Plumbers and pipe fitters cut, thread and ream steel pipe on site and in small workshops. They need a hinged pipe vise that holds the pipe on a bench or a tripod stand. Pipe comes in 6 m lengths, often with fittings on both ends, so it must be laid in from above and not pushed through endways. One hand is on the pipe, so closing and securing the frame must take only the other, with no loose parts to lose.

The vise works in rain, cutting oil and swarf, and is carried from job to job. The surfaces that bite the pipe wear out, and the fitter must be able to change them with ordinary spanners.

We make hand tools. We machine, press, weld, heat treat and paint in our own works, and buy forgings, castings, mouldings, bar, plate, springs, fasteners and plating from regular suppliers.

| Target | Limit |
|---|---|
| Work held | 3 mm rod to 2 in pipe (60.3 mm outside) |
| Clamp force from a 200 N hand force | at least 7.5 kN |
| Turning load on 2 in pipe | 180 N m, without slip or lasting bend |
| Opening of the frame | at least 90 degrees, staying open unheld |
| Mass | at most 4.5 kg |
| Fixing | three M10 bolts, fitted from above |
| Volume | 5,000 a year |
| Works cost | at most 35 euros |

# The design

**What the pipe does to the frame**

Two loads size everything. The first is the clamp force. The brief wants 7.5 kN from 200 N, but fitters lean harder than that, so I design the frame for 10 kN. The second is the wrench or die, which tries to roll the pipe out of the jaws. I take 200 N m, a little over the 180 asked. On 2 in pipe that is a sideways pair of forces at top and bottom: 200 N m / 60.3 mm = 3.3 kN on the upper jaw.

Smooth jaws won't hold it. With V-jaws at about the angles I need, 8.6 kN of clamping gives some 19.8 kN of contact force in all, and at a friction of 0.15 on a 30 mm radius that resists only 89 N m. The jaws need hard teeth that run along the pipe.

**Closing on 3 mm and on 60.3 mm**

A lower V that centres 2 in pipe touches it about 16 mm either side of the middle, where the V has risen about 10 mm. The upper V has fallen about 7 mm at its own contact. If both lie in one plane, they collide long before they reach a 3 mm rod, which needs the two Vs only 2.2 mm apart. Changing jaws for small work would mean loose parts. So I use two lower plates with a gap, and one upper plate that comes down between them. All are 10 mm thick; the gap is 11.8 mm, which leaves 0.9 mm a side.

The lower teeth step 4 mm out and 2.5 mm up, a V of 116 degrees with eight teeth a flank. The upper teeth step 3 and 1.5 mm, a V of 127 degrees with six. From a middle position with the upper V 50 mm above the bench, 2 in pipe needs 58.6 mm of lift and the 3 mm rod needs 7.3 mm of drop. I provide 65 and 8.5. At the bottom, an empty upper jaw lands in a milled trough before its teeth touch anything.

**Screw, button and guides**

A Tr22x3 screw has a lead angle of 2.7 degrees, well under a friction angle of about 8, so it stays where it is left. Thread and end friction together take about 2.5 N m per kN. The tommy bar slides through the head and reaches 121 mm from the axis; a palm at 107 mm gives 21.4 N m, hence 8.6 kN. A 5 mm pitch would close faster, but its nut bore is only 17 mm, and the 17 mm button on my screw's tip has to pass through the boss from above.

The button turns in a pocket between two bolted crosshead halves. Its 10 mm end face presses straight on the back of the upper jaw, so the halves carry no clamp force. They only lift the jaw and keep it square.

The 3.3 kN side force must not reach the screw. On 2 in pipe it would act 56 mm below the start of the thread: 185 N m on a 14 mm neck is nearly 690 MPa, far too much for C45. So the arch has two milled guides 62 mm apart, and the 61.4 mm wide upper jaw runs between them and leans on them. The crosshead's ends straddle the same guides, 13.6 mm thick in 14 mm channels, which stops it turning.

**Securing the arch with one hand**

The arch hinges on a 10 mm bolt 51 mm to the right of the screw. The free side could be held by a pin through its foot, which is strong enough, but the pin has to be lined up and can be lost. A swing bolt with a nut takes two hands and time. I hang a hook on the free side instead. Its mass lies outboard of its pivot, so its weight swings the tooth in under a ledge on the base. As the arch drops, the hook's sloping underside rides out over the ledge by itself. There is 1 mm of clearance at the tooth, which the first part of a turn takes up.

With 10 kN on the screw, moments about the hinge give the hook 10 x 51/115 = 4.4 kN, and leave 5.6 kN for the hinge. The side force acts 39.5 mm above the hinge and shifts 3.3 x 39.5/115 = 1.1 kN from one to the other, depending on its direction. So the hook sees up to 5.6 kN. The hinge sees up to 6.7 kN upward with 3.3 kN sideways, or 7.5 kN. In double shear on a 10 mm shank that is 48 MPa.

The free foot is a fork that drops over a tongue on the base, which locates it along the pipe. The base is the same on both sides, so the arch can be turned round to open to the left.

**Iron, steel and 35 euros**

The base and arch have bosses, forks, ribs and ledges. Welded from plate, the arch alone needs a boss, guides and fork cheeks jigged and joined; a forging needs costly dies for 5,000 a year. The cost limit settles it: sand castings, milled only where something fits. Grade matters. I estimate a peak of about 330 MPa in the arch with both loads on. EN-GJS-600-3 ductile iron has a proof stress of 370; the common softer ductile grades and grey iron don't reach it. The mass limit gives the arch an I-section, 21 mm wide at the rim with a 4.5 mm web. Hook and crosshead halves are cast in the same iron, and one pattern serves both halves.

The screw is turned from 22 mm bright C45 bar, so its head needs no turning on the outside, and its button is induction hardened. The tommy bar is C45 with one end cold headed and the other upset after fitting, which keeps it captive. The jaws are O1 tool steel, cut from plate, milled, hardened to about 50 HRC and blackened. Both pivots use one special M10 x 32 bolt, because a stock bolt this short lacks the 19.5 mm of plain shank that has to reach the far cheek. The lock nuts, M8 bolts and M8 nuts are bought. Against rain, the castings are painted and the pivot bolts zinc plated; the screw relies on oil. The paint must stand cutting oil too, which isn't shown yet. Swarf under the free foot can use up the hook's 1 mm of clearance, so the saddle has to be brushed clean.

**Putting it together**

The lower jaws are bolted to the base. The bar goes through the screw and gets its second end. The screw runs down through the arch, and the crosshead halves close round the button, the upper jaw and the guides. The arch is lowered onto the base, and its hinge bolt and nut fitted. The hook goes on last.

**Where it stands**

- Work held: met, 3 mm to 60.3 mm, with 6.4 mm of lift and 1.2 mm of drop to spare.
- Clamp force: met by calculation, 8.6 kN with a greased screw; a dry one gives less, and falls short of 7.5 kN if it takes more than 21.4 / 7.5 = 2.85 N m per kN. That stays open until the force is measured on a rain-washed screw; if it is short, the bar must be longer.
- 180 N m: to be tested, for grip and for strength. The arch's estimated 330 MPa is close under 370, and this is the tightest margin in the vise.
- Opening: met, 108.5 degrees, with the arch's weight beyond the hinge. Over a wide bench the tommy bar must first be turned along the pipe, or its end can strike the bench.
- One-handed latching: to be tested with painted parts, oil and swarf. Nothing comes loose.
- Mass: about 3.7 kg estimated, so met, to be confirmed by weighing.
- Fixing: met, three 11 mm holes open from above.
- Jaw change: met, with 13 mm spanners.
- Cost: not costed, so open; castings, bought parts and our own work at 5,000 a year have to be added up against the 35 euros before release. Sand castings, one pattern for both crosshead halves, one bolt for both pivots and stock M8 fasteners serve it.

Two compromises remain. At the very top of the stroke the thread starts 4 mm inside the boss, so the last turn is partly empty; with 2 in pipe or smaller it is full. And 3 mm a turn is slow: going from 2 in to 1/2 in pipe takes about 15 turns.

design.py (build123d, millimetres) builds the pieces and their assembly, and ends with product, the parts list, where each made piece names the folder of its shop programs. Its other words: bodies: what moves as one, the first standing still; joints: a tree, each at 0 in the pose drawn; after: joints that move first; holds_by: the pair that keeps a setting, or hand, or load; stops: copies that meet at the end of a range; loops: pins that close a linkage; order: each copy with the way it comes from, and how far; show: about six seconds of the product at work; stands: false if it is held, hung or bolted down; mounted: what a wall, door or bench holds; set: formed after fitting; yearly: how many are made in a year; spec: the ratings, loads, sizes and flows of such a product; lead: screwed in along its way.

FILE: design.py
"""Hinged yoke pipe vice for work from 3 mm to 2 in pipe."""
from functools import cache
from math import cos, hypot, radians, sin, tan

from build123d import *


# Castings; an outline is a list of corners, each with its radius
DRAFT, BLADE_DRAFT, STOCK = 2, 1.2, 1.5

# Screw and the thread in the yoke: ISO 2904 Tr22x3, fit 7H/7e, with 0.15 of backlash
SCREW_D, PITCH, THREAD_ANGLE = 22, 3, 30
SCREW_ROOT, NUT_BORE, NUT_ROOT, ROOT_FLAT = 18.5, 19, 22.5, 1.04
SCREW_TIP, THREAD_FROM, THREAD_TO, SCREW_TOP = 83, 100, 208, 248
NECK_D, NECK_CORNER, CENTRE_D, SCREW_CHAMFER, THREAD_CHAMFER = 14, 0.5, 3, 1, 2
NUT_START = THREAD_FROM + 18.5 * PITCH  # the yoke's groove lies half a pitch off the screw's
BUTTON_D, BUTTON_H, THRUST_D, BUTTON_CROWN = 17, 5, 10, 1.5  # its hard, crowned end presses on the back of the upper jaw

# Tommy bar
BAR_D, BAR_HOLE, BAR_L, BAR_Z = 9.5, 10, 141, 233.5
KNOB_D, KNOB_END, KNOB_L = 13.5, 10, 9
BAR_SHIFT, BAR_TURN = 5.5, -3

# Pivots: M10 bolts of class 8.8, whose plain shank reaches through the tongue or hook and into the far cheek
HINGE_X, HINGE_Z, HOOK_X, HOOK_Z, PIVOT_HOLE = 51, 74.5, -59, 122, 10.2
PIVOT_D, PIVOT_PITCH, PIVOT_L, PIVOT_THREAD = 10, 1.5, 32, 12.5
FORK_W, TONGUE_T, TONGUE_R, TONGUE_LEAD = 10, 9.7, 11, 2
TONGUE_TOP = HINGE_Z + TONGUE_R
CUTTER_R = 40  # of the side cutter that leaves the saddles and the floors of the forks

# Yoke; its guides are milled on three faces, and stay parallel up to the top of the jaw's stroke
YOKE_T, WEB_T = 21, 4.5
THROAT, GUIDE_T, GUIDE_OUT, GUIDE_FOOT, GUIDE_RUNOUT = 62, 13.6, 35, 68, 2
BOSS_BOTTOM, BOSS_TOP = 161, 196  # the rounded crown is faced flat round the screw
BOSS_MOUTH = 4  # a cone in its underside, where the thread runs out
BOSS_D, BOSS_BLEND = 36, 16  # drawn full, as the ring round the thread carries the whole bend of the arch
CROWN, BOSS = (33, BOSS_TOP + 0.5, 38), [(31.5, 182, 25), (14.5, 191.5, 5), (15.5, BOSS_BOTTOM, 5)]
HINGE_LEG = [CROWN, (49.5, 149, 150), (55.5, 93, 25), (64.5, 79, 14), (64.5, 60.5, 13), (37.5, 59, 12),
             (37.5, 92, 6), (50.5, 95, 4), (44.5, 148, 145), *BOSS]
HOOK_LEG = [CROWN, (52.5, 138.5, 10), (72.5, 134.5, 13), (72.5, 113, 14), (56, 105, 8), (56, 91, 12), (64.5, 78, 14), (64.5, 56.5, 13),
            (37.5, 56.5, 13), (37.5, 90, 3), (50.5, 97, 5), (37.5, 124, 20), (46.5, 142, 14), *BOSS]
GUIDE = [(20.5, BOSS_BOTTOM, 11), (THROAT / 2 - STOCK, 144, 40), (THROAT / 2 - STOCK, GUIDE_FOOT, 2.5),
         (GUIDE_OUT, GUIDE_FOOT, 2.5), (38.5, 143, 45), (26, 170, 15)]
GUIDE_ROOT = [(32, GUIDE_FOOT + 2, 1), (44, GUIDE_FOOT + 2, 1), (44, 87, 1), (32, 87, 1)]  # ties a guide to its foot
WEB = [(22.5, 165, 10), (32.5, 143, 42), (32.5, 85, 2), (44, 85, 2), (53, 92, 4), (47, 148.5, 147), (31, 194, 35)]
GUIDE_SIDE = [(GUIDE_OUT + GUIDE_RUNOUT, GUIDE_FOOT - 10, 0), (GUIDE_OUT + GUIDE_RUNOUT, BOSS_BOTTOM - 2, 16)]
GUIDE_EDGE = [(20, 159, 0), (THROAT / 2, 142, 30), (THROAT / 2, 70.5, 20), (33.5, 65, 0)]  # its foot is rounded to swing past 2 in pipe
FORK_FLOOR, HOOK_FLOOR, HOOK_SLOT_W = (76.5, 62.5), (-87, 119), 12  # centres of the floors; the guides run on past the forks

# Jaws, for ISO 4017 M8 bolts; V is the height of the first tooth, and teeth are (number a flank, run, rise)
JAW_T, JAW_HOLE, CLOSE_HOLE, TOOTH_ROOT, RELIEF_R = 10, 9, 8.4, 0.5, 1
JAW_PLAY, FLANK_PLAY = 0.9, 0.3  # of the upper jaw, a side: between the lower jaws, and between the guides
LOWER_W, LOWER_TEETH, LOWER_V, LOWER_BOLT_X, LOWER_BOLT_Z = 66, (8, 4, 2.5), 40.5, 22, 30
LOWER_SEAT, LOWER_CORNER = 19, 8
UPPER_V, UPPER_BOLT_X, UPPER_BOLT_Z = 50, 13, 67
UPPER_W, UPPER_TEETH, UPPER_MOUTH, UPPER_SHOULDER = THROAT - 2 * FLANK_PLAY, (6, 3, 1.5), 35, 12  # its corners clear the lower bolts
LOWER_LAND, UPPER_LAND = ((count - 1) * rise for count, _, rise in (LOWER_TEETH, UPPER_TEETH))
LOWER_BACK, LOWER_BOLT = LOWER_SEAT - LOWER_V, (LOWER_BOLT_X, LOWER_BOLT_Z - LOWER_V)
UPPER_BACK, UPPER_BOLT = UPPER_V - SCREW_TIP, (UPPER_BOLT_X, UPPER_V - UPPER_BOLT_Z)
LOWER_FLANK = [(LOWER_W / 2, LOWER_LAND, 0), (LOWER_W / 2, LOWER_BACK + LOWER_CORNER, 0), (LOWER_W / 2 - LOWER_CORNER, LOWER_BACK, 0)]
UPPER_FLANK = [(UPPER_MOUTH / 2, UPPER_LAND, 0), (UPPER_W / 2, UPPER_LAND - (UPPER_W - UPPER_MOUTH) / 2, 0),
               (UPPER_W / 2, UPPER_BACK + UPPER_SHOULDER, 0), (UPPER_W / 2 - UPPER_SHOULDER, UPPER_BACK, 0)]

# Hook, and the ledges that it catches under
HOOK_T, HOOK_WEB = 10.5, 5.5
CATCH_X, CATCH_Z, CATCH_SLOPE, LATCH_PLAY = 65, 43.5, 5, 1
CATCH_RISE = tan(radians(CATCH_SLOPE))  # 2 degrees past square to the hook's pull, so that the load draws it in
HOOK_THROAT, HOOK_NOTCH, HOOK_CORNER, LEDGE_CORNER = -76.5, 12, 5, 4
TOOTH_Z = CATCH_Z - LATCH_PLAY - (HOOK_THROAT + CATCH_X) * CATCH_RISE
HOOK_HEEL = (-50, 104)  # the milled face on which the hook rests
HOOK_EYE = [(-48, 104.2, 2), (-47, 114, 2), (-49, 118, 3), (-49, 133, 10)]
HOOK = [*HOOK_EYE, (-69, 133, 7), (-92.5, 87, 170), (-104.5, 44, 55), (-98, 16.5, 12), (-74, 21, 28),
        (-64, 37, 4), (-64, 44, 1), (-76.5, 45, 5), (-71.5, 74, 90), (-61, 102, 4)]
HOOK_RECESS = [(-75, 114, 4), (-88.5, 86, 160), (-100, 44, 50), (-94.5, 22, 7), (-78, 25.5, 20), (-71, 34.5, 1.5),
               (-88, 37, 7), (-77.5, 74, 90), (-65.5, 104, 3)]

# Crosshead: two like halves bolted round the screw's button; they only lift the upper jaw and keep it square
HEAD_T, HEAD_TOP, HUMP_W = 23, 96, 40
CHEEK = [(13.5, HEAD_TOP, 12), (20.5, 89.5, 10), (35, 86, 9), (35, 68.5, 3), (23, 66, 3), (18, 59.5, 6), (8, 59.5, 6), (3, 62, 5)]
HUMP = [(13.5, HEAD_TOP, 12), (20.5, 89.5, 10), (21, SCREW_TIP - STOCK, 2)]
SWIVEL_PLAY, POCKET_W, JOINT_GAP = 0.4, 6, 0.2  # the gap lets the bolts squeeze the jaw
CHANNEL_W = GUIDE_T + 0.4  # between the ends of the cheeks, where they straddle the guides
SPOT_D, SPOT_DEPTH = 16, 1  # sunk seats bring full thread through the nuts

# Travel
JAW_DOWN, JAW_UP = 8.5, BOSS_BOTTOM - HEAD_TOP
YOKE_SWING, HOOK_SWING, HOOK_FREE = 108.5, 88, 12
BAR_SLIDE = BAR_L / 2 - KNOB_L - SCREW_D / 2

# Base; its bench holes take M10 bolts
BENCH_HOLES, BENCH_HOLE = [(-47.5, -27.5), (0, -55), (47.5, -27.5)], 11
PAD_R, PAD_H, PLATE_H = 14.5, 13.5, 11
PLATE = [(53, 5, 3), (53, -33, 8), (8, -64, 8)]
UPRIGHT_T, UPRIGHT_GAP, SHOULDER, SADDLE_X = 31, 71, 55.5, 40
FOOT_R = CUTTER_R - hypot(HINGE_X - SADDLE_X, SHOULDER + CUTTER_R - HINGE_Z)  # the yoke's free foot lands in its saddle
UPRIGHT = [(56, -STOCK, 0), (61, 41.5, 3), (73.5, 42.5, 2.5), (63, 66.5, 3), (50, 58, 20)]  # the open yoke lies on its crest
TONGUE = [(TONGUE_R + 0.4, 48, 0), (TONGUE_R - 0.4, TONGUE_TOP + STOCK, 7)]  # half of it, from its own middle
DOME_R, DOME_Y, DOME_TOP = 35, -12, 24
LIP_W, LIP_FRONT, LIP_BACK, LIP_TOP = 82, -25, -20, 33.5
NOTCH_W, NOTCH_FLOOR, NOTCH_R = 13.5, 21.5, 5  # keeps an M8 nut from turning
WALL_T, WALL_W, WALL_TOP, RIB_T, SEAT_W, SEAT_R = JAW_T + 2 * JAW_PLAY, 55, 46, 9.5, 12.5, 6
WALL = [(15, 34, 3), (27, WALL_TOP, 0), (WALL_W / 2, LOWER_SEAT, 0)]
RIB = [(25, LOWER_SEAT, 0), (40, LOWER_SEAT, 0), (39, WALL_TOP, 0), (28, WALL_TOP, 0), (25, 43, 0)]
TEETH_DOWN = UPPER_V - UPPER_LAND - JAW_DOWN
TROUGH = [(UPPER_MOUTH / 2 + rise, TEETH_DOWN + rise, r) for rise, r in ((-1.5, 5), (14, 0))]  # stops the empty jaw clear of its teeth

# ISO 4017 bolts, ISO 4032 nuts and ISO 7719 lock nuts: across flats, head height, nut height
HEXAGONS = {8: (13, 5.3, 6.8), 10: (16, 6.4, 8.4)}
TIP_CHAMFER, TIP_CUP = 0.6, 0.6  # thread rolling leaves a bolt's end cupped


def flipped(corners):
    return [(-x, *rest) for x, *rest in reversed(corners)]


def both_sides(corners):
    return corners + flipped(corners)


def outline(corners):
    """A face through corners (x, y, radius)."""
    with BuildSketch() as sketch:
        with BuildLine():
            FilletPolyline([c[:2] for c in corners], radius=[c[2] for c in corners], close=True)
        make_face()
    return sketch.sketch


def drafted(plane, corners, height, edge=0, angle=DRAFT):
    """A cast form that rises (or sinks) from an outline on a plane, with draft and a rounded far edge."""
    with BuildPart() as form:
        extrude(outline(corners), abs(height), dir=(0, 0, 1))
        draft(form.faces().filter_by(Plane.XY, reverse=True), Plane.XY, angle)
        if edge:
            fillet(form.faces().sort_by(Axis.Z)[-1].edges(), edge)
        if height < 0:
            mirror(about=Plane.XY, mode=Mode.REPLACE)
    return plane * form.part


def two_sided(corners, thickness, edge=0):
    """A cast form that is parted on its middle plane."""
    with BuildPart() as form:
        add(drafted(Plane.XZ, corners, thickness / 2, edge))
        mirror(about=Plane.XZ)
    return form.part


def blade(corners, thickness, edge=0, angle=BLADE_DRAFT):
    """A cast wall across the base, thickest at its foot."""
    foot = min(z for _, z, _ in corners)
    with BuildPart() as form:
        extrude(Plane.XZ * outline(corners), thickness / 2, both=True)
        draft(form.faces().filter_by(Plane.XZ), Plane.XY.offset(foot), angle)
        if edge:
            sides = form.faces().sort_by(Axis.Y)
            fillet([e for e in sides[0].edges() + sides[-1].edges() if e.center().Z > foot + 1], edge)
    return form.part


def blended(body, forms, radius):
    """Cast forms run into a body with a fillet; the flat underside of the base stays sharp."""
    with BuildPart() as casting:
        add(body)
        for form in forms:
            add(form)
            fillet([e for e in casting.edges(Select.NEW) if e.center().Z > 0], radius)
    return casting.part


def thread_grooves(root_d, mouth_d, start, turns):
    """The turns of a right-hand trapezoidal groove, whose middle passes +X at the height start."""
    mouth = ROOT_FLAT + abs(mouth_d - root_d) * tan(radians(THREAD_ANGLE / 2))
    with BuildPart() as turn:
        with BuildSketch(Plane.XZ):
            Polygon((root_d / 2, -ROOT_FLAT / 2), (mouth_d / 2, -mouth / 2), (mouth_d / 2, mouth / 2), (root_d / 2, ROOT_FLAT / 2), align=None)
        sweep(path=Edge.make_helix(PITCH, PITCH, root_d / 2), is_frenet=True)
    return [Pos(Z=start + n * PITCH) * turn.part for n in range(turns)]


def cross_holes(places, diameter):
    with BuildSketch(Plane.XZ) as holes:
        with Locations(places):
            Circle(diameter / 2)
    return extrude(holes.sketch, UPRIGHT_T, both=True, mode=Mode.PRIVATE)


@cache
def base_casting():
    plate = drafted(Plane.XY.offset(-STOCK), both_sides(PLATE), PLATE_H + STOCK, 2.5)
    uprights = blade(both_sides(UPRIGHT), UPRIGHT_T, 1.5, DRAFT)
    lip = drafted(Plane.XY.offset(PLATE_H / 2), both_sides([(LIP_W / 2, -4, 5), (LIP_W / 2, LIP_FRONT, 10)]), LIP_TOP - PLATE_H / 2, 3.5)
    with BuildPart() as pad:
        with BuildSketch(Plane.YZ):
            add(outline([(0, -STOCK, 0), (PAD_R, -STOCK, 0), (PAD_R - 0.5, PAD_H, 2), (0, PAD_H, 0)]))
        revolve(axis=Axis.Z)
    with BuildPart() as domed:
        add(plate)
        with BuildSketch(Plane.XZ.offset(-DOME_Y)):
            with BuildLine():
                TangentArc((0, DOME_TOP), (DOME_R, PLATE_H - 1), tangent=(1, 0))
                Polyline((DOME_R, PLATE_H - 1), (0, PLATE_H - 1), (0, DOME_TOP))
            make_face()
        revolve(axis=Axis((0, DOME_Y, 0), (0, 0, -1)), revolution_arc=180)
        fillet(domed.edges(Select.NEW).filter_by(GeomType.CIRCLE), 12)
    with BuildPart() as base:
        add(blended(blended(plate, [Pos(at) * pad.part for at in BENCH_HOLES], 5), [uprights], 2))
        add(blended(domed.part, [lip], 4))
        add(blended(uprights, [lip], 2))
        # Throat between the uprights
        throat = both_sides([(UPRIGHT_GAP / 2, LIP_BACK, 4), (UPRIGHT_GAP / 2, UPRIGHT_T, 4)])
        add(drafted(Plane.XY.offset(SHOULDER + 5), throat, LOWER_SEAT + STOCK - SHOULDER - 5, 2), mode=Mode.SUBTRACT)
        # Cross wall for the lower jaws, ribs that tie it to the uprights, and tongues
        add(blade(both_sides(WALL), WALL_T + 3 * STOCK))
        fillet(base.edges(Select.NEW).filter_by(Axis.X), 2)
        for side, x in ((list, HINGE_X), (flipped, -HINGE_X)):
            add(blade(side(RIB), RIB_T))
            fillet([e for e in base.edges(Select.NEW) if e.length > LOWER_SEAT and abs(e.center().X) > LOWER_W / 2], 2)
            add(Pos(X=x) * blade(both_sides(TONGUE), TONGUE_T + 3 * STOCK))
    return base.part


@cache
def make_base():
    with BuildPart() as base:
        add(base_casting())
        split(bisect_by=Plane.XY)
        with BuildSketch():
            with Locations(BENCH_HOLES):
                Circle(BENCH_HOLE / 2)
        extrude(amount=PAD_H + 1, mode=Mode.SUBTRACT)
        # Seats of the lower jaws
        with BuildSketch(Plane.XY.offset(LOWER_SEAT)):
            with GridLocations(0, WALL_T + SEAT_W, 1, 2):
                RectangleRounded(WALL_W + 2 * SEAT_R, SEAT_W, SEAT_R)
        extrude(amount=SHOULDER, mode=Mode.SUBTRACT)
        # Trough for the upper jaw
        extrude(Plane.XZ * outline(both_sides(TROUGH)), WALL_T, both=True, mode=Mode.SUBTRACT)
        # Notches in the lip for the nuts
        with BuildSketch(Plane.XZ.offset(WALL_T / 2 + SEAT_R)):
            with Locations((-LOWER_BOLT_X, NOTCH_FLOOR), (LOWER_BOLT_X, NOTCH_FLOOR)):
                RectangleRounded(NOTCH_W, LIP_TOP, NOTCH_R, align=(Align.CENTER, Align.MIN))
        extrude(amount=-LIP_FRONT, mode=Mode.SUBTRACT)
        # Round tops of the tongues, and chamfers that lead the free fork onto them
        with BuildSketch(Plane.XZ):
            with Locations((-HINGE_X, HINGE_Z), (HINGE_X, HINGE_Z)):
                Rectangle(3 * TONGUE_R, 2 * TONGUE_R, align=(Align.CENTER, Align.MIN))
                Circle(TONGUE_R, mode=Mode.SUBTRACT)
        extrude(amount=TONGUE_T, both=True, mode=Mode.SUBTRACT)
        with BuildSketch(Plane.YZ):
            with Locations([(side * (TONGUE_T / 2 + STOCK), TONGUE_TOP) for side in (-1, 1)]):
                RegularPolygon(TONGUE_LEAD + STOCK, 4)
        extrude(amount=LIP_W, both=True, mode=Mode.SUBTRACT)
        # Cheeks of the tongues, and the saddles beside them
        with BuildSketch(Plane.XZ.offset(TONGUE_T / 2), Plane.XZ.offset(-TONGUE_T / 2 - FORK_W)):
            with Locations((0, SHOULDER + CUTTER_R)):
                SlotCenterToCenter(2 * SADDLE_X, 2 * CUTTER_R)
        extrude(amount=FORK_W, mode=Mode.SUBTRACT)
        # Undersides of the ledges
        with BuildSketch(Plane.XZ):
            with Locations(Location((CATCH_X, CATCH_Z), CATCH_SLOPE)):
                with Locations((10, -LEDGE_CORNER)):
                    SlotCenterToCenter(20, 2 * LEDGE_CORNER)
            mirror(about=Plane.YZ)
        extrude(amount=UPRIGHT_T, both=True, mode=Mode.SUBTRACT)
        add(cross_holes([(-HINGE_X, HINGE_Z), (HINGE_X, HINGE_Z)], PIVOT_HOLE), mode=Mode.SUBTRACT)
        add(cross_holes([(-LOWER_BOLT_X, LOWER_BOLT_Z), (LOWER_BOLT_X, LOWER_BOLT_Z)], CLOSE_HOLE), mode=Mode.SUBTRACT)
    return base.part


def bossed(corners, thickness, boss_d, edge):
    """A cast form of the yoke that swells round the screw."""
    with BuildPart() as form:
        add(two_sided(corners, boss_d + 1))
        with BuildSketch() as plan:
            Circle(boss_d / 2)
            Rectangle(SCREW_TOP, thickness)
            fillet(plan.vertices().filter_by_position(Axis.X, -boss_d / 2, boss_d / 2), BOSS_BLEND)
        extrude(amount=SCREW_TOP, mode=Mode.INTERSECT)
        fillet(form.edges(Select.NEW), edge)
    return form.part


@cache
def yoke_casting():
    rim = bossed(HINGE_LEG + flipped(HOOK_LEG), YOKE_T, BOSS_D, 1.8)
    guide = bossed(both_sides(GUIDE), GUIDE_T + 2 * STOCK, BOSS_D - 3, 1.8)
    web = two_sided(both_sides(WEB), WEB_T)
    with BuildPart() as yoke:
        add(blended(rim, [web], 2.5))
        add(blended(guide, [web], 1))
        add([two_sided(side(GUIDE_ROOT), GUIDE_T + 2) for side in (list, flipped)])
    return yoke.part


@cache
def make_yoke():
    with BuildPart() as yoke:
        add(yoke_casting())
        add(cross_holes([(-HINGE_X, HINGE_Z), (HINGE_X, HINGE_Z), (HOOK_X, HOOK_Z)], PIVOT_HOLE), mode=Mode.SUBTRACT)
        # Guides: their sides, then their inner edges
        with BuildPart(mode=Mode.SUBTRACT) as sides:
            extrude(Plane.XZ.offset(GUIDE_T / 2) * outline(both_sides(GUIDE_SIDE)), YOKE_T, dir=(0, -1, 0))
            fillet(sides.faces().sort_by(Axis.Y)[-1].edges(), GUIDE_RUNOUT)
            mirror(about=Plane.XZ)
        extrude(Plane.XZ * outline(both_sides(GUIDE_EDGE)), YOKE_T, both=True, mode=Mode.SUBTRACT)
        # Forks for the tongues and the hook
        for floors, width in (([FORK_FLOOR, *flipped([FORK_FLOOR])], FORK_W), ([HOOK_FLOOR], HOOK_SLOT_W)):
            with BuildSketch(Plane.XZ):
                with Locations(floors):
                    Circle(CUTTER_R)
            extrude(amount=width / 2, both=True, mode=Mode.SUBTRACT)
        # End of the free foot
        with BuildSketch(Plane.XZ):
            with Locations((-HINGE_X, HINGE_Z - FOOT_R)):
                Rectangle(2 * FOOT_R, FOOT_R)
            with Locations((-HINGE_X, HINGE_Z)):
                Circle(FOOT_R, mode=Mode.SUBTRACT)
        extrude(amount=YOKE_T, both=True, mode=Mode.SUBTRACT)
        # Threaded boss
        split(bisect_by=Plane.XY.offset(BOSS_TOP), keep=Keep.BOTTOM)
        with Locations((0, 0, BOSS_TOP)):
            CounterSinkHole(NUT_BORE / 2, NUT_BORE / 2 + THREAD_CHAMFER, counter_sink_angle=90)
        with Locations((0, 0, BOSS_BOTTOM)):
            Cone(NUT_BORE / 2 + THREAD_CHAMFER, NUT_BORE / 2, BOSS_MOUTH, align=(Align.CENTER, Align.CENTER, Align.MIN), mode=Mode.SUBTRACT)
        add(thread_grooves(NUT_ROOT, NUT_BORE - 1, NUT_START, (BOSS_TOP - BOSS_BOTTOM) // PITCH + 4), mode=Mode.SUBTRACT)
    return yoke.part


@cache
def hook_casting():
    with BuildPart() as hook:
        add(drafted(Plane.XZ, HOOK, HOOK_T / 2, 1.2))
        add(drafted(Plane.XZ.offset(HOOK_T / 2), HOOK_RECESS, -(HOOK_T - HOOK_WEB) / 2, 1.2, 10), mode=Mode.SUBTRACT)
        fillet(hook.faces().sort_by(Axis.Y)[0].inner_wires()[0].edges(), 1)
        mirror(about=Plane.XZ)
    return hook.part


@cache
def make_hook():
    with BuildPart() as hook:
        add(hook_casting())
        add(cross_holes([(HOOK_X, HOOK_Z)], PIVOT_HOLE), mode=Mode.SUBTRACT)
        # Faces of the tooth and the heel
        with BuildSketch(Plane.XZ):
            with Locations(Location((HOOK_THROAT, TOOTH_Z), -CATCH_SLOPE)):
                RectangleRounded(20, HOOK_NOTCH, HOOK_CORNER, align=Align.MIN)
            with Locations(Location(HOOK_HEEL, -CATCH_SLOPE)):
                Rectangle(5, 32, align=(Align.MIN, Align.CENTER))
        extrude(amount=HOOK_T, both=True, mode=Mode.SUBTRACT)
    return hook.part


@cache
def crosshead_casting():
    parting = JAW_T / 2 - STOCK
    with BuildPart() as half:
        add(drafted(Plane.XZ.offset(parting), both_sides(CHEEK), HEAD_T / 2 - parting, 1.5))
        add(drafted(Plane.XZ.offset(parting), both_sides(HUMP), -JAW_T / 2))
    return half.part


@cache
def make_crosshead_half():
    with BuildPart() as half:
        add(crosshead_casting())
        split(bisect_by=Plane.XZ.offset(JOINT_GAP / 2))
        # Room for the upper jaw
        with BuildSketch(Plane.XZ):
            with Locations((0, SCREW_TIP)):
                Rectangle(2 * UPPER_W, 2 * UPPER_W)
                Rectangle(HUMP_W, UPPER_W, align=(Align.CENTER, Align.MIN), mode=Mode.SUBTRACT)
        extrude(amount=JAW_T / 2, mode=Mode.SUBTRACT)
        # Channels for the guides
        with BuildSketch(Plane.XZ):
            with Locations((0, SCREW_TIP)):
                Rectangle(2 * UPPER_W, UPPER_W)
                Rectangle(HUMP_W, UPPER_W, mode=Mode.SUBTRACT)
        extrude(amount=CHANNEL_W / 2, mode=Mode.SUBTRACT)
        # Half of the neck's seat, and a pocket for the button and its grease
        with Locations((0, 0, SCREW_TIP)):
            Cylinder(NECK_D / 2 + SWIVEL_PLAY, HEAD_T, align=(Align.CENTER, Align.CENTER, Align.MIN), mode=Mode.SUBTRACT)
        with BuildSketch(Plane.XZ):
            with Locations((0, SCREW_TIP + BUTTON_H + SWIVEL_PLAY - POCKET_W / 2)):
                SlotCenterToCenter(BUTTON_D, POCKET_W)
        extrude(amount=BUTTON_D / 2 + SWIVEL_PLAY, mode=Mode.SUBTRACT)
        with Locations(Plane.XZ.offset(HEAD_T / 2)):
            with Locations((-UPPER_BOLT_X, UPPER_BOLT_Z), (UPPER_BOLT_X, UPPER_BOLT_Z)):
                CounterBoreHole(CLOSE_HOLE / 2, SPOT_D / 2, SPOT_DEPTH)
    return half.part

def tooth_tips(count, run, rise):
    """Tips of a jaw's teeth, outward from the middle of its V."""
    return [(RELIEF_R + n * run, n * rise) for n in range(count)]


def jaw(teeth, flank, bolt):
    """A jaw plate, V upward, its first teeth at height 0; flank leads from the last tooth to the back edge."""
    tips = tooth_tips(*teeth)
    steps = [corner for (_, root), (x, y) in zip(tips, tips[1:]) for corner in ((x, root, TOOTH_ROOT), (x, y, 0))]
    with BuildPart() as plate:
        with BuildSketch():
            add(outline(both_sides([(RELIEF_R, 0, 0), *steps, *flank])))
            SlotCenterToCenter(2 * RELIEF_R, 2 * RELIEF_R, rotation=90, mode=Mode.SUBTRACT)
            with Locations((-bolt[0], bolt[1]), bolt):
                Circle(JAW_HOLE / 2, mode=Mode.SUBTRACT)
        extrude(amount=JAW_T / 2, both=True)
    return plate.part


def make_lower_jaw():
    return jaw(LOWER_TEETH, LOWER_FLANK, LOWER_BOLT)


def make_upper_jaw():
    return jaw(UPPER_TEETH, UPPER_FLANK, UPPER_BOLT)


@cache
def make_screw():
    radius, button = SCREW_D / 2, BUTTON_D / 2
    with BuildPart() as screw:
        with BuildSketch(Plane.XZ) as profile:
            Polygon((0, SCREW_TIP), (THRUST_D / 2, SCREW_TIP), (button, SCREW_TIP + BUTTON_CROWN),
                    (button, SCREW_TIP + BUTTON_H), (NECK_D / 2, SCREW_TIP + BUTTON_H), (NECK_D / 2, THREAD_FROM),
                    (radius - THREAD_CHAMFER, THREAD_FROM), (radius, THREAD_FROM + THREAD_CHAMFER),
                    (radius, SCREW_TOP - SCREW_CHAMFER), (radius - SCREW_CHAMFER, SCREW_TOP), (0, SCREW_TOP), align=None)
            fillet(profile.vertices().filter_by(lambda corner: corner.X == NECK_D / 2), NECK_CORNER)
        revolve(axis=Axis.Z)
        with Locations(Plane.XY.offset(SCREW_TOP), Plane.YX.offset(-SCREW_TIP)):
            Cone(0, CENTRE_D / 2, CENTRE_D / 2, align=(Align.CENTER, Align.CENTER, Align.MAX), mode=Mode.SUBTRACT)
        with Locations((0, 0, BAR_Z)):
            Cylinder(BAR_HOLE / 2, 2 * SCREW_D, rotation=(0, 90, 0), mode=Mode.SUBTRACT)
        add(thread_grooves(SCREW_ROOT, SCREW_D + 1, THREAD_FROM - PITCH, (THREAD_TO - THREAD_FROM) // PITCH + 1), mode=Mode.SUBTRACT)
    return screw.part


def make_tommy_bar():
    end, neck = BAR_L / 2, BAR_L / 2 - KNOB_L
    with BuildPart() as bar:
        with BuildSketch(Plane.XZ):
            with BuildLine():
                Polyline((KNOB_END / 2, end), (0, end), (0, 0), (BAR_D / 2, 0), (BAR_D / 2, neck), (KNOB_END / 2, neck))
                ThreePointArc((KNOB_END / 2, neck), (KNOB_D / 2, end - KNOB_L / 2), (KNOB_END / 2, end))
            make_face()
        revolve(axis=Axis.Z)
        mirror(about=Plane.XY)
    return bar.part


def hexagon(flats, height):
    with BuildPart() as body:
        with BuildSketch():
            RegularPolygon(flats / 2, 6, major_radius=False)
        extrude(amount=height)
        with BuildSketch(Plane.XZ):
            Polygon((0, 0), (flats / 2, 0), (flats * 0.6, flats * 0.06), (flats * 0.6, height - flats * 0.06), (flats / 2, height), (0, height), align=None)
        revolve(axis=Axis.Z, mode=Mode.INTERSECT)
    return body.part


def make_bolt(size, length):
    with BuildPart() as bolt:
        Cylinder(size / 2, length, align=(Align.CENTER, Align.CENTER, Align.MAX))
        chamfer(bolt.faces().sort_by(Axis.Z)[0].edges(), TIP_CHAMFER)
        with Locations((0, 0, -length)):
            Cone(size / 4, size / 4 - TIP_CUP, TIP_CUP, align=(Align.CENTER, Align.CENTER, Align.MIN), mode=Mode.SUBTRACT)
        add(hexagon(*HEXAGONS[size][:2]))
    return bolt.part


def make_pivot_bolt():
    return make_bolt(PIVOT_D, PIVOT_L)


def make_nut(size):
    with BuildPart() as nut:
        add(hexagon(HEXAGONS[size][0], HEXAGONS[size][2]))
        Hole(size / 2)
        chamfer(nut.edges(Select.LAST).filter_by(GeomType.CIRCLE), size / 20)
    return nut.part


def front(x, z, grip):
    return Location((x, -grip / 2, z), (90, 0, 30))


def rear(x, z, grip):
    return Location((x, grip / 2, z), (-90, 0, 30))


if __name__ == "__main__":
    pivots = [(HINGE_X, HINGE_Z, YOKE_T), (HOOK_X, HOOK_Z, YOKE_T)]
    uppers = [(x, UPPER_BOLT_Z, HEAD_T - 2 * SPOT_DEPTH) for x in (-UPPER_BOLT_X, UPPER_BOLT_X)]
    lowers = [(x, LOWER_BOLT_Z, WALL_T + 2 * JAW_T) for x in (-LOWER_BOLT_X, LOWER_BOLT_X)]
    turned = Rot(Z=BAR_TURN)
    assembly = Compound(children=[
        Location() * make_base(),  # Base-1
        Location() * make_yoke(),  # Yoke-1
        Location() * make_hook(),  # Hook-1
        turned * make_screw(),  # Screw-1
        turned * Location((BAR_SHIFT, 0, BAR_Z), (0, 90, 0)) * make_tommy_bar(),  # Tommy bar-1
        *[Rot(Z=angle) * make_crosshead_half() for angle in (0, 180)],  # Crosshead half
        Location((0, 0, UPPER_V), (-90, 0, 0)) * make_upper_jaw(),  # Upper jaw-1
        *[Location((0, side * (WALL_T + JAW_T) / 2, LOWER_V), (90, 0, 0)) * make_lower_jaw() for side in (-1, 1)],  # Lower jaw
        *[rear(*at) * make_pivot_bolt() for at in pivots],  # Pivot bolt
        *[front(*at) * make_nut(PIVOT_D) for at in pivots],  # Pivot nut
        *[rear(*at) * make_bolt(8, 30) for at in uppers],  # Crosshead bolt
        *[rear(*at) * make_bolt(8, 40) for at in lowers],  # Jaw bolt
        *[front(*at) * make_nut(8) for at in uppers + lowers],  # Jaw nut
    ])

IRON = {"material": "ductile iron", "finish": "#1d4f8a paint"}  # EN-GJS-600-3
JAW_STEEL = {"material": "tool steel O1", "finish": "blackened steel"}
UP, FRONT, REAR = [0, 0, 1], [0, -1, 0], [0, 1, 0]
BAR_AXIS = [cos(radians(BAR_TURN)), sin(radians(BAR_TURN)), 0]
CLAMP = 10000  # newtons, from 25 N m on the greased screw
SIDE_LOAD, SIDE_Z = 3300, 114  # newtons of the upper jaw's flank on a guide, and its height, with 200 N m on 2 in pipe
TURN = 360 / PITCH  # degrees of the screw to a millimetre of the jaw
product = {
    "name": "Hinged pipe vice",
    "yearly": 5000,
    "pieces": {
        "Base": {"folder": "base", **IRON},
        "Yoke": {"folder": "yoke", **IRON},
        "Hook": {"folder": "hook", **IRON},
        "Crosshead half": {"folder": "crosshead_half", **IRON},
        "Screw": {"folder": "screw", "material": "steel C45", "finish": "steel"},
        "Tommy bar": {"folder": "tommy_bar", "material": "steel C45", "finish": "steel", "set": True},
        "Upper jaw": {"folder": "upper_jaw", **JAW_STEEL},
        "Lower jaw": {"folder": "lower_jaw", **JAW_STEEL},
        "Pivot bolt": {"folder": "pivot_bolt", "material": "bolt steel 23MnB4", "finish": "zinc steel",
                       "threads": [{"male": True, "d": PIVOT_D, "pitch": PIVOT_PITCH, "from": [0, 0, -PIVOT_L], "to": [0, 0, PIVOT_THREAD - PIVOT_L]}]},
        "Pivot nut": {"bought": "all-metal lock nut M10, ISO 7719", "finish": "zinc steel", "material": "steel", "grams": 10,
                      "threads": [{"male": False, "d": PIVOT_D, "pitch": PIVOT_PITCH, "from": [0, 0, 0], "to": [0, 0, HEXAGONS[PIVOT_D][2]]}]},
        "Crosshead bolt": {"bought": "ISO4017 M8x30"},
        "Jaw bolt": {"bought": "ISO4017 M8x40"},
        "Jaw nut": {"bought": "ISO4032 M8"},
    },
    "bodies": {
        "base": ["Base-1", "Lower jaw-1", "Lower jaw-2", "Jaw bolt-1", "Jaw bolt-2", "Jaw nut-3", "Jaw nut-4"],
        "yoke": ["Yoke-1", "Pivot bolt-1", "Pivot bolt-2", "Pivot nut-1", "Pivot nut-2"],
        "hook": ["Hook-1"],
        "screw": ["Screw-1"],
        "bar": ["Tommy bar-1"],
        "crosshead": ["Crosshead half-1", "Crosshead half-2", "Upper jaw-1", "Crosshead bolt-1", "Crosshead bolt-2", "Jaw nut-1", "Jaw nut-2"],
    },
    "joints": [
        {"name": "swing", "type": "hinge", "on": "base", "moves": "yoke", "at": [HINGE_X, 0, HINGE_Z], "axis": [0, 1, 0],
         "range": [0, YOKE_SWING], "after": {"latch": HOOK_FREE}, "holds_by": ["Hook-1", "Base-1"]},
        {"name": "latch", "type": "hinge", "on": "yoke", "moves": "hook", "at": [HOOK_X, 0, HOOK_Z], "axis": [0, 1, 0],
         "range": [0, HOOK_SWING], "holds_by": "hand"},
        {"name": "feed", "type": "screw", "on": "yoke", "moves": "screw", "at": [0, 0, BOSS_TOP], "axis": [0, 0, 1],
         "pitch": PITCH, "range": [-JAW_DOWN * TURN, JAW_UP * TURN]},
        {"name": "jaw", "type": "slide", "on": "yoke", "moves": "crosshead", "at": [0, 0, SCREW_TIP], "axis": [0, 0, 1],
         "range": [-JAW_DOWN, JAW_UP]},
        {"name": "reach", "type": "turn-slide", "on": "screw", "moves": "bar", "at": [0, 0, BAR_Z], "axis": BAR_AXIS,
         "range": [-BAR_SLIDE - BAR_SHIFT, BAR_SLIDE - BAR_SHIFT], "holds_by": "hand"},
    ],
    "loops": [{"between": ["crosshead", "screw"], "at": [0, 0, SCREW_TIP + BUTTON_H], "axis": [0, 0, 1]}],
    "stops": [
        {"joint": "swing", "at": 0, "between": ["Yoke-1", "Base-1"]},
        {"joint": "swing", "at": YOKE_SWING, "between": ["Yoke-1", "Base-1"]},
        {"joint": "latch", "at": 0, "between": ["Hook-1", "Yoke-1"]},
        {"joint": "latch", "at": HOOK_SWING, "between": ["Hook-1", "Yoke-1"]},
        {"joint": "feed", "at": -JAW_DOWN * TURN, "between": ["Upper jaw-1", "Base-1"]},
        {"joint": "feed", "at": JAW_UP * TURN, "between": ["Crosshead half-1", "Yoke-1"]},
        *({"joint": "reach.slide", "at": end - BAR_SHIFT, "between": ["Tommy bar-1", "Screw-1"]} for end in (-BAR_SLIDE, BAR_SLIDE)),
    ],
    "order": [
        {"put": ["Base-1"]},
        {"put": ["Lower jaw-1", "Lower jaw-2"], "from": UP, "travel": 70},
        {"put": ["Jaw bolt-1", "Jaw bolt-2"], "from": REAR, "travel": 45},
        {"put": ["Jaw nut-3", "Jaw nut-4"], "from": FRONT, "travel": 20},
        {"group": "spindle", "steps": [{"put": ["Screw-1"]}, {"put": ["Tommy bar-1"], "from": BAR_AXIS, "travel": BAR_L}]},
        {"group": "top", "steps": [
            {"put": ["Yoke-1"]},
            {"put": ["@spindle"], "from": UP, "travel": 120, "lead": PITCH, "at": [0, 0, BOSS_TOP]},
            {"put": ["Crosshead half-2"], "from": REAR, "travel": 30},
            {"put": ["Crosshead bolt-1", "Crosshead bolt-2"], "from": REAR, "travel": 35},
            {"put": ["Upper jaw-1"], "from": FRONT, "travel": 30},
            {"put": ["Crosshead half-1"], "from": FRONT, "travel": 35},
            {"put": ["Jaw nut-1", "Jaw nut-2"], "from": FRONT, "travel": 20}]},
        {"put": ["@top"], "from": UP, "travel": 50},
        {"put": ["Pivot bolt-1"], "from": REAR, "travel": 35},
        {"put": ["Pivot nut-1"], "from": FRONT, "travel": 20},
        {"put": ["Hook-1"], "from": [-1, 0, 0], "travel": 35},
        {"put": ["Pivot bolt-2"], "from": REAR, "travel": 35},
        {"put": ["Pivot nut-2"], "from": FRONT, "travel": 20},
    ],
    "show": [
        {"move": {"feed": 11 * 360 + 90}, "seconds": 1.6},
        {"move": {"latch": HOOK_FREE}, "seconds": 0.4},
        {"move": {"swing": YOKE_SWING}, "seconds": 1},
        {"move": {"swing": 0}, "seconds": 1},
        {"move": {"latch": 0}, "seconds": 0.3},
        {"move": {"feed": -JAW_DOWN * TURN}, "seconds": 2},
    ],
    "stands": False,
    "mounted": ["Base-1"],
    "spec": {
        "work": [{"drive": "feed", "by": "arm", "out": "jaw", "travel": JAW_DOWN + JAW_UP, "newtons": CLAMP}],
        "loads": [{"on": "Upper jaw-1", "newtons": CLAMP, "way": UP, "at": [0, 0, UPPER_V]},
                  *({"on": f"Lower jaw-{n}", "newtons": CLAMP / 2, "way": [0, 0, -1], "at": [0, side * (WALL_T + JAW_T) / 2, LOWER_V]} for n, side in ((1, -1), (2, 1))),
                  *({"on": "Yoke-1", "newtons": SIDE_LOAD, "way": [side, 0, 0], "at": [side * THROAT / 2, 0, SIDE_Z]} for side in (-1, 1)),
                  {"joint": "feed", "newton_metres": 25}],
    },
}
